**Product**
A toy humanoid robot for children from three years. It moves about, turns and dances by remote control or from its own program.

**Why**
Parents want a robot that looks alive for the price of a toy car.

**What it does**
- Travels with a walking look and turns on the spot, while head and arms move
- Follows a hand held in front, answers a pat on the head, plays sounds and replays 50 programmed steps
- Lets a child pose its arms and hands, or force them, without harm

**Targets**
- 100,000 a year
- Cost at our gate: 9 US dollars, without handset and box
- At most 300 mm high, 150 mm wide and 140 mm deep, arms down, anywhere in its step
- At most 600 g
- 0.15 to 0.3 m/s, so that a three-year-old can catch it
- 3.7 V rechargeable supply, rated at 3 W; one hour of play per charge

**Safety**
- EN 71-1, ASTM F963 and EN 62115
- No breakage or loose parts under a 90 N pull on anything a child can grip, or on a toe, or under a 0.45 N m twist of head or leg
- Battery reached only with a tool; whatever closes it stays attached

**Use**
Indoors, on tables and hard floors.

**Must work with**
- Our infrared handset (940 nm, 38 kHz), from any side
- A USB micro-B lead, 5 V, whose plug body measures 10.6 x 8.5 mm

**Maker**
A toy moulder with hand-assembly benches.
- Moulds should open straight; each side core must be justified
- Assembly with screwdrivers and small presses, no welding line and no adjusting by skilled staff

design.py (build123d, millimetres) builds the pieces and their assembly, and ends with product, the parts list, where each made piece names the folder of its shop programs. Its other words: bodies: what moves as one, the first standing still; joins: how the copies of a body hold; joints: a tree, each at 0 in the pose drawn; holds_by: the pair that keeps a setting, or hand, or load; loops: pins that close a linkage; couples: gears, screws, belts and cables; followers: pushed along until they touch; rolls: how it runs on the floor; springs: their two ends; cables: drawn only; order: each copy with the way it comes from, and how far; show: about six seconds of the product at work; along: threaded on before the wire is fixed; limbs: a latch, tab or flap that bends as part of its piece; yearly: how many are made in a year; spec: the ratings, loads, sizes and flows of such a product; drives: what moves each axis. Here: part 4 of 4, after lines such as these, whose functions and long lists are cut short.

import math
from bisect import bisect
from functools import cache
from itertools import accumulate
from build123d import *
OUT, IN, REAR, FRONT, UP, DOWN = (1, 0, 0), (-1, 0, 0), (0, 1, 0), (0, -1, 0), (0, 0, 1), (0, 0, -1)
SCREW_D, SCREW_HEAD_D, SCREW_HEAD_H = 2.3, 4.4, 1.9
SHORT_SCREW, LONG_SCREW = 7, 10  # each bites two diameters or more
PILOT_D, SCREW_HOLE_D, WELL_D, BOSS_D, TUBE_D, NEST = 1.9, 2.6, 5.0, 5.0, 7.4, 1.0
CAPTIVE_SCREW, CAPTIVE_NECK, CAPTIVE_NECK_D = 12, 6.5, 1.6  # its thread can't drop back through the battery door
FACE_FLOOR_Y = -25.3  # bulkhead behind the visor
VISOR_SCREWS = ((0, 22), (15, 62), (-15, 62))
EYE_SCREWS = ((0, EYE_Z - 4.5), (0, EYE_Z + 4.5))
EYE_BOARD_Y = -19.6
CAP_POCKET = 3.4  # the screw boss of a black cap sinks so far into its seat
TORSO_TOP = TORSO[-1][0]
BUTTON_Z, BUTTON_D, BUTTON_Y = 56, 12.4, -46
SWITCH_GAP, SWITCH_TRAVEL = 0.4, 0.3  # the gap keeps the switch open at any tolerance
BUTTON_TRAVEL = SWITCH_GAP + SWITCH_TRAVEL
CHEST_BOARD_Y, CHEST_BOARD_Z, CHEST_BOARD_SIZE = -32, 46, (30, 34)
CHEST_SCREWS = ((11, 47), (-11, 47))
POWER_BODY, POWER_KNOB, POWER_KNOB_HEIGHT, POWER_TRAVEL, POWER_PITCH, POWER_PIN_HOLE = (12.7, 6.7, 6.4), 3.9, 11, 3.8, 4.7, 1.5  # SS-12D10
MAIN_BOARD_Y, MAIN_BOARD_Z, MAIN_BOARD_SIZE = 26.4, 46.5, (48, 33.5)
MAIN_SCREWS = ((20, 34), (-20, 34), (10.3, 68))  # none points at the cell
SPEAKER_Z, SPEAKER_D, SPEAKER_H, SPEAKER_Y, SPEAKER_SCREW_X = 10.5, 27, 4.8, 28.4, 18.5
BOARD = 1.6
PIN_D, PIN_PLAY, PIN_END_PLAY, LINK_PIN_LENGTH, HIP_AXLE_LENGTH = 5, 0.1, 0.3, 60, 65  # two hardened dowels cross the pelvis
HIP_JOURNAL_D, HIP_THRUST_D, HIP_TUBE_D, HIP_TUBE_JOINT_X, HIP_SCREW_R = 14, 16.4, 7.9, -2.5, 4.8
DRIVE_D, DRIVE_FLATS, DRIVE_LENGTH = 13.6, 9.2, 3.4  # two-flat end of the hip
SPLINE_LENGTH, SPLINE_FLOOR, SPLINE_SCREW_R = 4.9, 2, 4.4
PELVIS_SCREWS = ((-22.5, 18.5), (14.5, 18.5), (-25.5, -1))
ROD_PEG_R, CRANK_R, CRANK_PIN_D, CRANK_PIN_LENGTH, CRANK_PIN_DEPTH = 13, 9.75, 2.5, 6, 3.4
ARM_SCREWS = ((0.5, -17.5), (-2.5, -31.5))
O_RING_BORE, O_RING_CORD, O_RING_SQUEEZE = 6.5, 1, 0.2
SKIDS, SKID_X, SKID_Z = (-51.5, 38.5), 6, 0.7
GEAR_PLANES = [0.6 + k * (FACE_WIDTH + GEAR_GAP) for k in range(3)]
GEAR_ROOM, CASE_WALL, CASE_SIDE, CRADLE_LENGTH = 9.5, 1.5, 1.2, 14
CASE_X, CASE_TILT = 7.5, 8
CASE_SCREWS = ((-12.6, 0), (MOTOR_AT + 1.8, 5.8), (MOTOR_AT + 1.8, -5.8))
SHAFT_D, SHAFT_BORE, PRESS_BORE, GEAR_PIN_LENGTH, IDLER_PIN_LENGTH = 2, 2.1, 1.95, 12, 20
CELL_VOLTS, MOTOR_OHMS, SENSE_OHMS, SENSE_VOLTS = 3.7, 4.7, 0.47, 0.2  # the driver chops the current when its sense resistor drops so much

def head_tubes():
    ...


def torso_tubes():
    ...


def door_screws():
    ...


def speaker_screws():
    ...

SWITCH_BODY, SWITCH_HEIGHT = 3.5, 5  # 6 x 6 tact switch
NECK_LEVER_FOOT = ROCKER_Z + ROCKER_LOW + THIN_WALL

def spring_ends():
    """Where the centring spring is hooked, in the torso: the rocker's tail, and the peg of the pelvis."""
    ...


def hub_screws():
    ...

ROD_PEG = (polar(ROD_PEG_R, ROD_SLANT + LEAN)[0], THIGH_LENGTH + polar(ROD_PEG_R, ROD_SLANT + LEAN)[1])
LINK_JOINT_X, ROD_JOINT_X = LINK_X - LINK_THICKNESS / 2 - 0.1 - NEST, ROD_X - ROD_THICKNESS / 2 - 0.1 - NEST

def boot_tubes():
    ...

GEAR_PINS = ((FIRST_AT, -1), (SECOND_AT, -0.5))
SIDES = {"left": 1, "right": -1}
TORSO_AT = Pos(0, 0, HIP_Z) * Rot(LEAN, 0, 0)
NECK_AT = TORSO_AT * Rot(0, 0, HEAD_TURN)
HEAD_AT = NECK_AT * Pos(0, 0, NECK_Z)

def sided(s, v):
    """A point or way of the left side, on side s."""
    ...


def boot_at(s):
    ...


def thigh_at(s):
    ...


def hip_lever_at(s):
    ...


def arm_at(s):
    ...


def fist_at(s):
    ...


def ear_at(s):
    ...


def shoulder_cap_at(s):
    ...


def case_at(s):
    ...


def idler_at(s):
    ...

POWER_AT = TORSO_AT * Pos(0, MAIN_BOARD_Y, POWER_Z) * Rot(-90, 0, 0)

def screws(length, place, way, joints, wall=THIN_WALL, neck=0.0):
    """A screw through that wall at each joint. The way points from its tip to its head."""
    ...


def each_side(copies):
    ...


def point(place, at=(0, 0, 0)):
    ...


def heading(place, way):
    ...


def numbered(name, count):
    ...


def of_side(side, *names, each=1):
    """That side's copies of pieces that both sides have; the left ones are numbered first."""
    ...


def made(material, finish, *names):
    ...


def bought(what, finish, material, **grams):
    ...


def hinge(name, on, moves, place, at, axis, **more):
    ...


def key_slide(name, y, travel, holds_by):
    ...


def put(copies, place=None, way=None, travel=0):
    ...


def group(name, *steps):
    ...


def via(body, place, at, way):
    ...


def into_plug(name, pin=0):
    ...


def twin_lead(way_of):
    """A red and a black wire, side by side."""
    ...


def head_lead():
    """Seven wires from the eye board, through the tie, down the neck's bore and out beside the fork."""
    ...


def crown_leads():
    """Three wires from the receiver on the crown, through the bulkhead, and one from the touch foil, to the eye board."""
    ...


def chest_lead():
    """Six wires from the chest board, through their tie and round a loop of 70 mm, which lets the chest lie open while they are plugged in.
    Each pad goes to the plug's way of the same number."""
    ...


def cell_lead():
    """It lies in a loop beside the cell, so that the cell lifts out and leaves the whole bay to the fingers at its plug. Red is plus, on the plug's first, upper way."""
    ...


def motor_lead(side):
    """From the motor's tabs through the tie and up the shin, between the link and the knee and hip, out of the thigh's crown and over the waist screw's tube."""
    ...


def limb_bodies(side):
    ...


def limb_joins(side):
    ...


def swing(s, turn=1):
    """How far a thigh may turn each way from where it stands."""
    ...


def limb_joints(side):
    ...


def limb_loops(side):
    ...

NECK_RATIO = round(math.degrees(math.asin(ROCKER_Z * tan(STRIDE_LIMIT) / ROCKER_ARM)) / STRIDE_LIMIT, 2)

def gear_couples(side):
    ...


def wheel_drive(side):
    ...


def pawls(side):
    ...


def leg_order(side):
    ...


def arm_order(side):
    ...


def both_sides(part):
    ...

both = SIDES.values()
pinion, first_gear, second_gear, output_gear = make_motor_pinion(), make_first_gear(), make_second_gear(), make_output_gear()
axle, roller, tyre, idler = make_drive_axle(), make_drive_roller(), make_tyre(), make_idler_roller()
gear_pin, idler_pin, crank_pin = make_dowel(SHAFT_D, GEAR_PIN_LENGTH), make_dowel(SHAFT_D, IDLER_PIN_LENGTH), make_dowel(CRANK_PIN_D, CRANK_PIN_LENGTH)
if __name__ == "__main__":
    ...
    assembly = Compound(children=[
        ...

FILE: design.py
        *[case_at(s) * Pos(0, 0, GEAR_PLANES[2]) * output_gear for s in both],  # Output gear
        *[case_at(s) * Pos(along, 0, foot) * gear_pin for s in both for along, foot in GEAR_PINS],  # Gear pin
        *[case_at(s) * axle for s in both],  # Drive axle
        *[case_at(s) * Pos(0, 0, -CASE_X) * roller for s in both],  # Drive roller
        *[case_at(s) * Pos(0, 0, -CASE_X) * tyre for s in both],  # Tyre
        *[idler_at(s) * idler for s in both],  # Idler roller
        *[idler_at(s) * Pos(0, 0, -IDLER_PIN_LENGTH / 2) * idler_pin for s in both],  # Idler pin

        *screws(LONG_SCREW, HEAD_AT, REAR, head_tubes()),  # Head screw
        *screws(SHORT_SCREW, HEAD_AT, REAR, [(x, FACE_FLOOR_Y, z) for x, z in VISOR_SCREWS]),  # Visor screw
        *screws(SHORT_SCREW, HEAD_AT, REAR, [(x, EYE_BOARD_Y, z) for x, z in EYE_SCREWS], 0),  # Eye board screw
        *each_side(lambda s: screws(SHORT_SCREW, ear_at(s), DOWN, [(0, 0, -CAP_POCKET)])),  # Ear screw
        *screws(LONG_SCREW, TORSO_AT, REAR, [at for at, _ in torso_tubes()]),  # Torso screw
        *screws(CAPTIVE_SCREW, TORSO_AT, REAR, door_screws(), neck=CAPTIVE_NECK),  # Door screw
        *screws(SHORT_SCREW, TORSO_AT, REAR, [(x, CHEST_BOARD_Y, z) for x, z in CHEST_SCREWS], 0),  # Chest board screw
        *screws(SHORT_SCREW, TORSO_AT, FRONT, [(x, MAIN_BOARD_Y, z) for x, z in MAIN_SCREWS], BOARD),  # Main board screw
        *screws(SHORT_SCREW, TORSO_AT, FRONT, speaker_screws()),  # Speaker screw
        *screws(SHORT_SCREW, TORSO_AT, IN, [(-NEST, y, z) for y, z in PELVIS_SCREWS]),  # Pelvis screw
        *screws(SHORT_SCREW, NECK_AT, DOWN, [(0, 0, NECK_LEVER_FOOT)]),  # Rocker screw
        *each_side(lambda s: screws(SHORT_SCREW, hip_lever_at(s), UP, [(u, 0, DRIVE_LENGTH) for u in (HIP_SCREW_R, -HIP_SCREW_R)])),  # Hip screw
        *each_side(lambda s: screws(LONG_SCREW, arm_at(s), sided(s, OUT), [sided(s, at) for at in hub_screws()], SPLINE_FLOOR)),  # Hub screw
        *each_side(lambda s: screws(SHORT_SCREW, shoulder_cap_at(s), DOWN, [(0, 0, -CAP_POCKET)])),  # Cap screw
        *each_side(lambda s: screws(SHORT_SCREW, arm_at(s), sided(s, IN), [(-s * NEST, y, z) for y, z in ARM_SCREWS])),  # Arm screw
        *each_side(lambda s: screws(SHORT_SCREW, thigh_at(s), sided(s, IN), [(s * ROD_JOINT_X, *ROD_PEG)])),  # Thigh screw
        *each_side(lambda s: screws(LONG_SCREW, thigh_at(s), sided(s, IN), [(0, 0, 0)])),  # Knee screw
        *each_side(lambda s: screws(LONG_SCREW, boot_at(s), sided(s, IN), [sided(s, at) for at in boot_tubes()])),  # Boot screw
        *each_side(lambda s: screws(SHORT_SCREW, case_at(s), UP, [(u, v, GEAR_ROOM) for u, v in CASE_SCREWS], CASE_WALL)),  # Gearcase screw
    ])

WHITE, BLACK, NATURAL = "#f4f5f9 plastic", "#151517 plastic", "#ece8dc plastic"
product = {
    "name": "Programmable humanoid toy robot",
    "yearly": 100000,
    "pieces": {
        **made("ABS", WHITE, "Head front", "Head rear", "Left cheek", "Right cheek", "Torso front", "Torso rear", "Battery door",
               *(f"{side} {limb} {half}" for side in ("Left", "Right") for limb in ("arm", "thigh", "boot") for half in ("outer", "inner")),
               "Left pelvis", "Right pelvis", "Speaker clamp", "Gearcase", "Gear cover"),
        **made("ABS", BLACK, "Visor", "Ear disc", "Chest button", "Shoulder cap", "Fist back", "Fist palm", "Knee cap", "Ankle disc"),
        **made("ABS", BLACK, "Window insert"),  # carbon black, which stops infrared
        **made("PC", WHITE, "Eye diffuser"),  # opal
        **made("acetal (POM)", NATURAL, "Neck spigot", "Neck lever", "Rocker", "Levelling link", "Shoulder crank", "Motor pinion", "Second gear", "Drive roller", "Idler roller"),
        **made("PA6", NATURAL, "Hip lever", "Arm rod", "Shoulder hub", "First gear", "Output gear"),
        **made("TPE", "dark grey rubber", "Tyre"),
        **made("cold-heading steel C10C", "nickel", "Drive axle"),
        **made("stainless steel 304", "stainless steel", "Centring spring"),
        **made("FR4", "green", "Main board", "Chest board", "Eye board"),
        **bought("brushed motor, 130 size, knurled shaft, 3.7 V 1.5 W", "zinc steel", "steel", Motor=16, Motor_shaft=0.9),
        **bought("ceramic capacitor 100 nF 50 V", "#c8862a plastic", "ceramic", Motor_capacitor=0.1),
        **bought("lithium cell 802035, 3.7 V 550 mAh, with protection and thermistor", "aluminium", "aluminium", Cell=11),
        **bought("self-adhesive foam pad 24 x 14 x 4", "black rubber", "foam", Cell_pad=0.1),
        **bought("self-adhesive foam pad 12 x 6 x 1", "black rubber", "foam", Speaker_pad=0.01),
        **bought("speaker 27 mm, 16 ohm 0.5 W", "zinc steel", "steel", Speaker=5),
        **bought("tact switch 6 x 6 x 5, 50 mA", "black plastic", "PA6", Switch=0.2, Switch_plunger=0.05),
        **bought("slide switch SS-12D10, knob 11 high, 30 V 2 A", "black plastic", "PA6", Power_switch=1.1, Power_knob=0.25),
        **bought("infrared LED 5 mm, 940 nm, dark lens, 0.02 W", "#0b0a12 plastic", "epoxy", Infrared_emitter=0.3),
        **bought("infrared receiver, 5 mm round, 38 kHz 3 V", "#0b0a12 plastic", "epoxy", Crown_receiver=0.3),
        **bought("self-adhesive copper foil 20 x 12", "copper", "copper", Touch_foil=0.1),
        **bought("infrared receiver IRM-H638T, 38 kHz 3 V", "black plastic", "epoxy", Infrared_receiver=0.1),
        **bought("USB micro-B socket, upright, 5 V", "nickel", "brass", Charging_socket=0.4),
        **{f"{kind} {ways}-way": {"bought": f"JST {code.format(ways)}, 2 A", "finish": NATURAL, "material": "PA6", "grams": 0.07 * ways}
           for kind, code in (("Socket", "B{}B-PH socket"), ("Plug", "PHR-{} plug")) for ways in (2, 3, 6, 7)},
        **bought("cable tie 1.8 x 70", NATURAL, "PA6", Cable_tie=0.04, Lead_tie=0.04),
        "Wrist O-ring": {"bought": f"ORING {O_RING_BORE}x{O_RING_CORD}"},
        "Gear pin": {"bought": f"ISO2338 {SHAFT_D}x{GEAR_PIN_LENGTH}"},
        "Idler pin": {"bought": f"ISO2338 {SHAFT_D}x{IDLER_PIN_LENGTH}"},
        "Crank pin": {"bought": f"ISO2338 {CRANK_PIN_D}x{CRANK_PIN_LENGTH}"},
        **bought(f"hardened dowel pin ISO 8734, {PIN_D} x {LINK_PIN_LENGTH}", "steel", "bearing steel 100Cr6", Link_pin=9.2),
        **bought(f"hardened dowel pin ISO 8734, {PIN_D} x {HIP_AXLE_LENGTH}", "steel", "bearing steel 100Cr6", Hip_axle=10),
        "Door screw": {"bought": f"captive pan-head tapping screw {SCREW_D} x {CAPTIVE_SCREW}, necked", "finish": "zinc steel", "material": "steel", "grams": 0.4,
                       "threads": [{"male": True, "d": SCREW_D, "pitch": -1, "from": [0, 0, -CAPTIVE_NECK], "to": [0, 0, -CAPTIVE_SCREW]}]},
        **{f"{name} screw": {"bought": f"TAPPING {SCREW_D}x{LONG_SCREW}"} for name in ("Head", "Torso", "Hub", "Knee", "Boot")},
        **{f"{name} screw": {"bought": f"TAPPING {SCREW_D}x{SHORT_SCREW}"}
           for name in ("Visor", "Eye board", "Ear", "Chest board", "Main board", "Speaker", "Pelvis", "Rocker", "Hip", "Cap", "Arm", "Thigh", "Gearcase")},
    },
    "bodies": {
        "torso": ["Torso front-1", "Torso rear-1", "Left pelvis-1", "Right pelvis-1", "Link pin-1", "Hip axle-1"],
        "head": ["Head front-1", "Head rear-1", "Visor-1", "Eye diffuser-1", "Left cheek-1", "Right cheek-1", "Crown receiver-1", "Touch foil-1", "Eye board-1", "Neck spigot-1",
                 "Neck lever-1", "Rocker-1", "Rocker screw-1", "Cable tie-1", *numbered("Ear disc", 2), *numbered("Ear screw", 2), *numbered("Head screw", 4), *numbered("Visor screw", 3),
                 *numbered("Eye board screw", 2)],
        "button": ["Chest button-1"],
        "plunger": ["Switch plunger-1"],
        "power": ["Power knob-1"],
        **limb_bodies("left"), **limb_bodies("right"),
    },
    "joins": [
        ["Visor-1", "Eye diffuser-1", "overmould"], ["Crown receiver-1", "Head front-1", "glue"], ["Touch foil-1", "Head front-1", "glue"], ["Cell pad-1", "Battery door-1", "glue"],
        ["Speaker pad-1", "Speaker clamp-1", "glue"], ["Cable tie-1", "Head front-1", "tie"], ["Cable tie-2", "Torso front-1", "tie"],
        *([part, "Chest board-1", "solder"] for part in ("Switch-1", "Infrared receiver-1", *numbered("Infrared emitter", 2))),
        *([part, "Main board-1", "solder"] for part in ("Charging socket-1", "Power switch-1", "Socket 7-way-1", "Socket 6-way-1", "Socket 3-way-1", *numbered("Socket 2-way", 3))),
        *([f"Plug {copy}", f"Socket {copy}", "press"] for copy in ("7-way-1", "6-way-1", "3-way-1", *numbered("2-way", 3))),  # plugged in, and held by their friction locks
        *both_sides(limb_joins),
    ],
    "joints": [
        *both_sides(limb_joints),
        hinge("neck", "torso", "head", TORSO_AT, (0, 0, TORSO_TOP), UP, range=swing(1, -NECK_RATIO)),
        key_slide("button", BUTTON_Y, BUTTON_TRAVEL, "hand"),  # the switch pushes it back, and it floats in the gap
        key_slide("plunger", CHEST_BOARD_Y - BOARD - SWITCH_BODY, SWITCH_TRAVEL, ["Switch-1", "Switch plunger-1"]),
        {"name": "power", "type": "slide", "on": "torso", "moves": "power", "at": point(POWER_AT, (0, 0, POWER_BODY[2])), "axis": OUT, "range": [0, POWER_TRAVEL],
         "holds_by": ["Power switch-1", "Power knob-1"]},
    ],
    "loops": both_sides(limb_loops),
    # Each ball of the rocker slides in a fork, at a ratio of 1.40 in the middle and 1.59 at the ends; its mean is given
    "couples": [{"follows": "neck", "drive": "left hip", "ratio": -NECK_RATIO, "between": ["Rocker-1", "Hip lever-1"]},
                {"follows": "right hip", "drive": "neck", "ratio": 1 / NECK_RATIO, "between": ["Hip lever-2", "Rocker-1"]}, *both_sides(gear_couples)],
    "limbs": both_sides(pawls),
    "followers": [{"joint": "plunger", "between": ["Switch plunger-1", "Chest button-1"], "toward": -1},
                  *({"joint": pawl["name"], "between": [pawl["name"], *of_side(side, "Shoulder hub")], "toward": -1} for side in SIDES for pawl in pawls(side))],
    "springs": [{"copy": "Centring spring-1", "from": ["head", point(TORSO_AT, spring_ends()[0])], "to": ["torso", point(TORSO_AT, spring_ends()[1])]}],
    # Rails: USB 5 V, 0.3 A into the charger; the cell's 3.7 V, 1.2 A at most, through a 1.5 A polyfuse and the 2 A on/off switch; from that, 3.0 V and 60 mA for the logic.
    # Cell: a twin lead to the socket in its bay. Its thermistor is on its own protection board. It charges with the switch off.
    # Left and right motor: one bridge each of a DRV8833, which brakes, is interlocked and cuts out when hot, by a twin lead through hip and knee.
    # It limits each motor to 0.43 A, so a jammed one takes 0.85 W of the 1.5 W that it is rated for.
    # Two analogue pins of the controller read the drop over its sense resistors: the mean for the motors' 2.0 W limit, the peak for the cut-out after 0.5 s.
    # Speaker: an AO3400A, 0.26 A at its peak, by a twin lead to the outer ways of a 3-way plug.
    # Eye lamps (four of 20 mA, on two AO3400A), the handset's receiver and the touch foil (controller pins): seven wires through the neck.
    # Button, infrared emitters (12 mA each) and chest receiver: controller pins, by six wires to the chest board. A pin feeds both receivers, so that they are off in sleep.
    # Stop: the on/off switch breaks the cell's line to all loads. The chest button also pulls the driver's sleep pin low, whatever the controller does.
    "cables": [
        *both_sides(motor_lead),
        *twin_lead(lambda k: [via("torso", TORSO_AT, (2 * k, SPEAKER_Y - 3, SPEAKER_Z + 10.5), (0, -1, 0.6)), via("torso", TORSO_AT, (k - 4, 18, 30), (-0.3, -0.6, 0.7)),
                              via("torso", TORSO_AT, (-12, 9, 42 + k), (-1, -0.2, 0.4)), into_plug("speaker", 2 * k)]),
        *cell_lead(),
        *head_lead(),
        *crown_leads(),
        *chest_lead(),
    ],
    "drives": [wheel_drive(side) for side in SIDES],
    "rolls": {"along": FRONT, "wheels": [[f"{side} {joint}", *of_side(side, wheel)] for side in SIDES for joint, wheel in (("wheel", "Tyre"), ("idler", "Idler roller"))]},
    "order": [
        *both_sides(leg_order),
        *both_sides(arm_order),
        group("visor", put("Eye diffuser-1"), put("Visor-1", HEAD_AT, FRONT, 15)),
        *(group(f"{side} cheek", put(f"{side.title()} cheek-1"), put(of_side(side, "Ear disc"), ear_at(s), UP, 8), put(of_side(side, "Ear screw"), ear_at(s), DOWN, 15))
          for side, s in SIDES.items()),
        group("head", put("Head front-1"), {"put": ["Crown receiver-1"], "path": [[c * length for c in heading(HEAD_AT, way)] for way, length in ((DOWN, 9), (FRONT, 20))]},
              put("Touch foil-1", HEAD_AT, (0, 1, -1), 30), put("@visor", HEAD_AT, FRONT, 20), put(numbered("Visor screw", 3), HEAD_AT, REAR, 30),
              put("Eye board-1", HEAD_AT, REAR, 30), put(numbered("Eye board screw", 2), HEAD_AT, REAR, 30), put("Cable tie-1", HEAD_AT, REAR, 12),
              put("Neck spigot-1", HEAD_AT, REAR, 15),
              put("@left cheek", HEAD_AT, OUT, 25), put("@right cheek", HEAD_AT, IN, 25), put("Head rear-1", HEAD_AT, REAR, 45), put(numbered("Head screw", 4), HEAD_AT, REAR, 55)),
        group("chest board", put("Chest board-1"), put(["Switch-1", "Switch plunger-1"], TORSO_AT, FRONT, 5),
              put(["Infrared receiver-1", *numbered("Infrared emitter", 2)], TORSO_AT, FRONT, 5)),
        group("chest", put("Torso front-1"), put(["Chest button-1", "Window insert-1"], TORSO_AT, REAR, 45), put("@chest board", TORSO_AT, REAR, 45),
              put(numbered("Chest board screw", 2), TORSO_AT, REAR, 45), put("Cable tie-2", TORSO_AT, REAR, 25)),
        group("main board", put("Main board-1"), put(["Socket 7-way-1", "Socket 6-way-1", "Socket 3-way-1", *numbered("Socket 2-way", 2)], TORSO_AT, FRONT, 5),
              put(["Charging socket-1", "Socket 2-way-3"], TORSO_AT, REAR, 5), put(["Power switch-1", "Power knob-1"], TORSO_AT, REAR, 5)),
        group("clamp", put("Speaker clamp-1"), put("Speaker pad-1", TORSO_AT, REAR, 5)),
        group("rocker", put("Neck lever-1"), put("Rocker-1", TORSO_AT, DOWN, 10), put("Rocker screw-1", TORSO_AT, DOWN, 10)),
        # The two dowels stand in the left leg, and lead the right one into its place.
        group("legs", put("@left leg"), put(["Hip axle-1", "Link pin-1"], TORSO_AT, IN, 35), put("@rocker", TORSO_AT, IN, 25), put("Centring spring-1", TORSO_AT, IN, 10),
              put("@right leg", TORSO_AT, IN, 35), put(numbered("Pelvis screw", 3), TORSO_AT, IN, 25)),
        group("door", put("Battery door-1"), put("Cell pad-1", TORSO_AT, FRONT, 6)),
        # The rear shell lies on its back in a nest. All that follows is laid into its bearings and onto its pegs, and plugged in from the open side.
        put("Torso rear-1"),
        put("Speaker-1", TORSO_AT, FRONT, 35),
        put("@clamp", TORSO_AT, FRONT, 35),
        put(numbered("Speaker screw", 2), TORSO_AT, FRONT, 35),
        put("@main board", TORSO_AT, FRONT, 55),
        put(numbered("Main board screw", 3), TORSO_AT, FRONT, 35),
        put("Plug 3-way-1", TORSO_AT, FRONT, 45),
        put("@left arm", TORSO_AT, FRONT, 35),
        put("@right arm", TORSO_AT, FRONT, 35),
        put("@legs", TORSO_AT, FRONT, 100),
        put("Crank pin-1", TORSO_AT, IN, 10),
        put("Crank pin-2", TORSO_AT, OUT, 10),
        put(numbered("Plug 2-way", 2), TORSO_AT, FRONT, 45),
        put("@head", HEAD_AT, FRONT, 50),
        put(["Plug 7-way-1", "Plug 6-way-1"], TORSO_AT, FRONT, 45),
        put("@chest", TORSO_AT, FRONT, 55),
        put(numbered("Torso screw", 5), TORSO_AT, REAR, 70),
        put("Plug 2-way-3", TORSO_AT, REAR, 20),
        put("Cell-1", TORSO_AT, REAR, 15),
        put("@door", TORSO_AT, REAR, 10),
        put(numbered("Door screw", 2), TORSO_AT, REAR, 16),
    ],
    "show": [
        {"move": {"power": POWER_TRAVEL}, "seconds": 0.2},
        {"move": {"button": BUTTON_TRAVEL}, "seconds": 0.2},
        {"move": {"button": 0}, "light": True, "seconds": 0.3},
        {"move": {"left hip": -20, "roll": 30}, "seconds": 0.8},
        {"move": {"left hip": 5, "roll": 65}, "seconds": 0.8},
        {"move": {"left hip": -20, "roll": 100}, "seconds": 0.8},
        {"move": {"left hip": 0, "roll": 130}, "seconds": 0.7},
        {"move": {"left shoulder": -80, "right shoulder": -80, "left wrist": 80, "right wrist": -80}, "seconds": 1},
        {"move": {"roll": 0}, "seconds": 1},
        {"move": {"left shoulder": 0, "right shoulder": 0, "left wrist": 0, "right wrist": 0}, "seconds": 0.8},
    ],
    # 3 W is with both motors at their rated load; play takes about half of that. The loads are the twist and the pull of a toy's abuse test.
    "spec": {"grams": 500, "size": [None, None, 265], "volts": CELL_VOLTS, "watts": 3, "run_hours": 1,
             "loads": [*({"joint": joint, "newton_metres": 0.45} for joint in ("neck", "left hip", "right hip")),
                       {"on": "Fist back-1", "newtons": 90, "way": heading(fist_at(1), DOWN)}, {"on": "Knee cap-1", "newtons": 90, "way": OUT},
                       {"on": "Fist back-1", "newtons": 90, "way": OUT}, {"on": "Left boot outer-1", "newtons": 90, "way": UP, "at": point(boot_at(1), (SKID_X / 2, SKIDS[0], SKID_Z))}]},
}
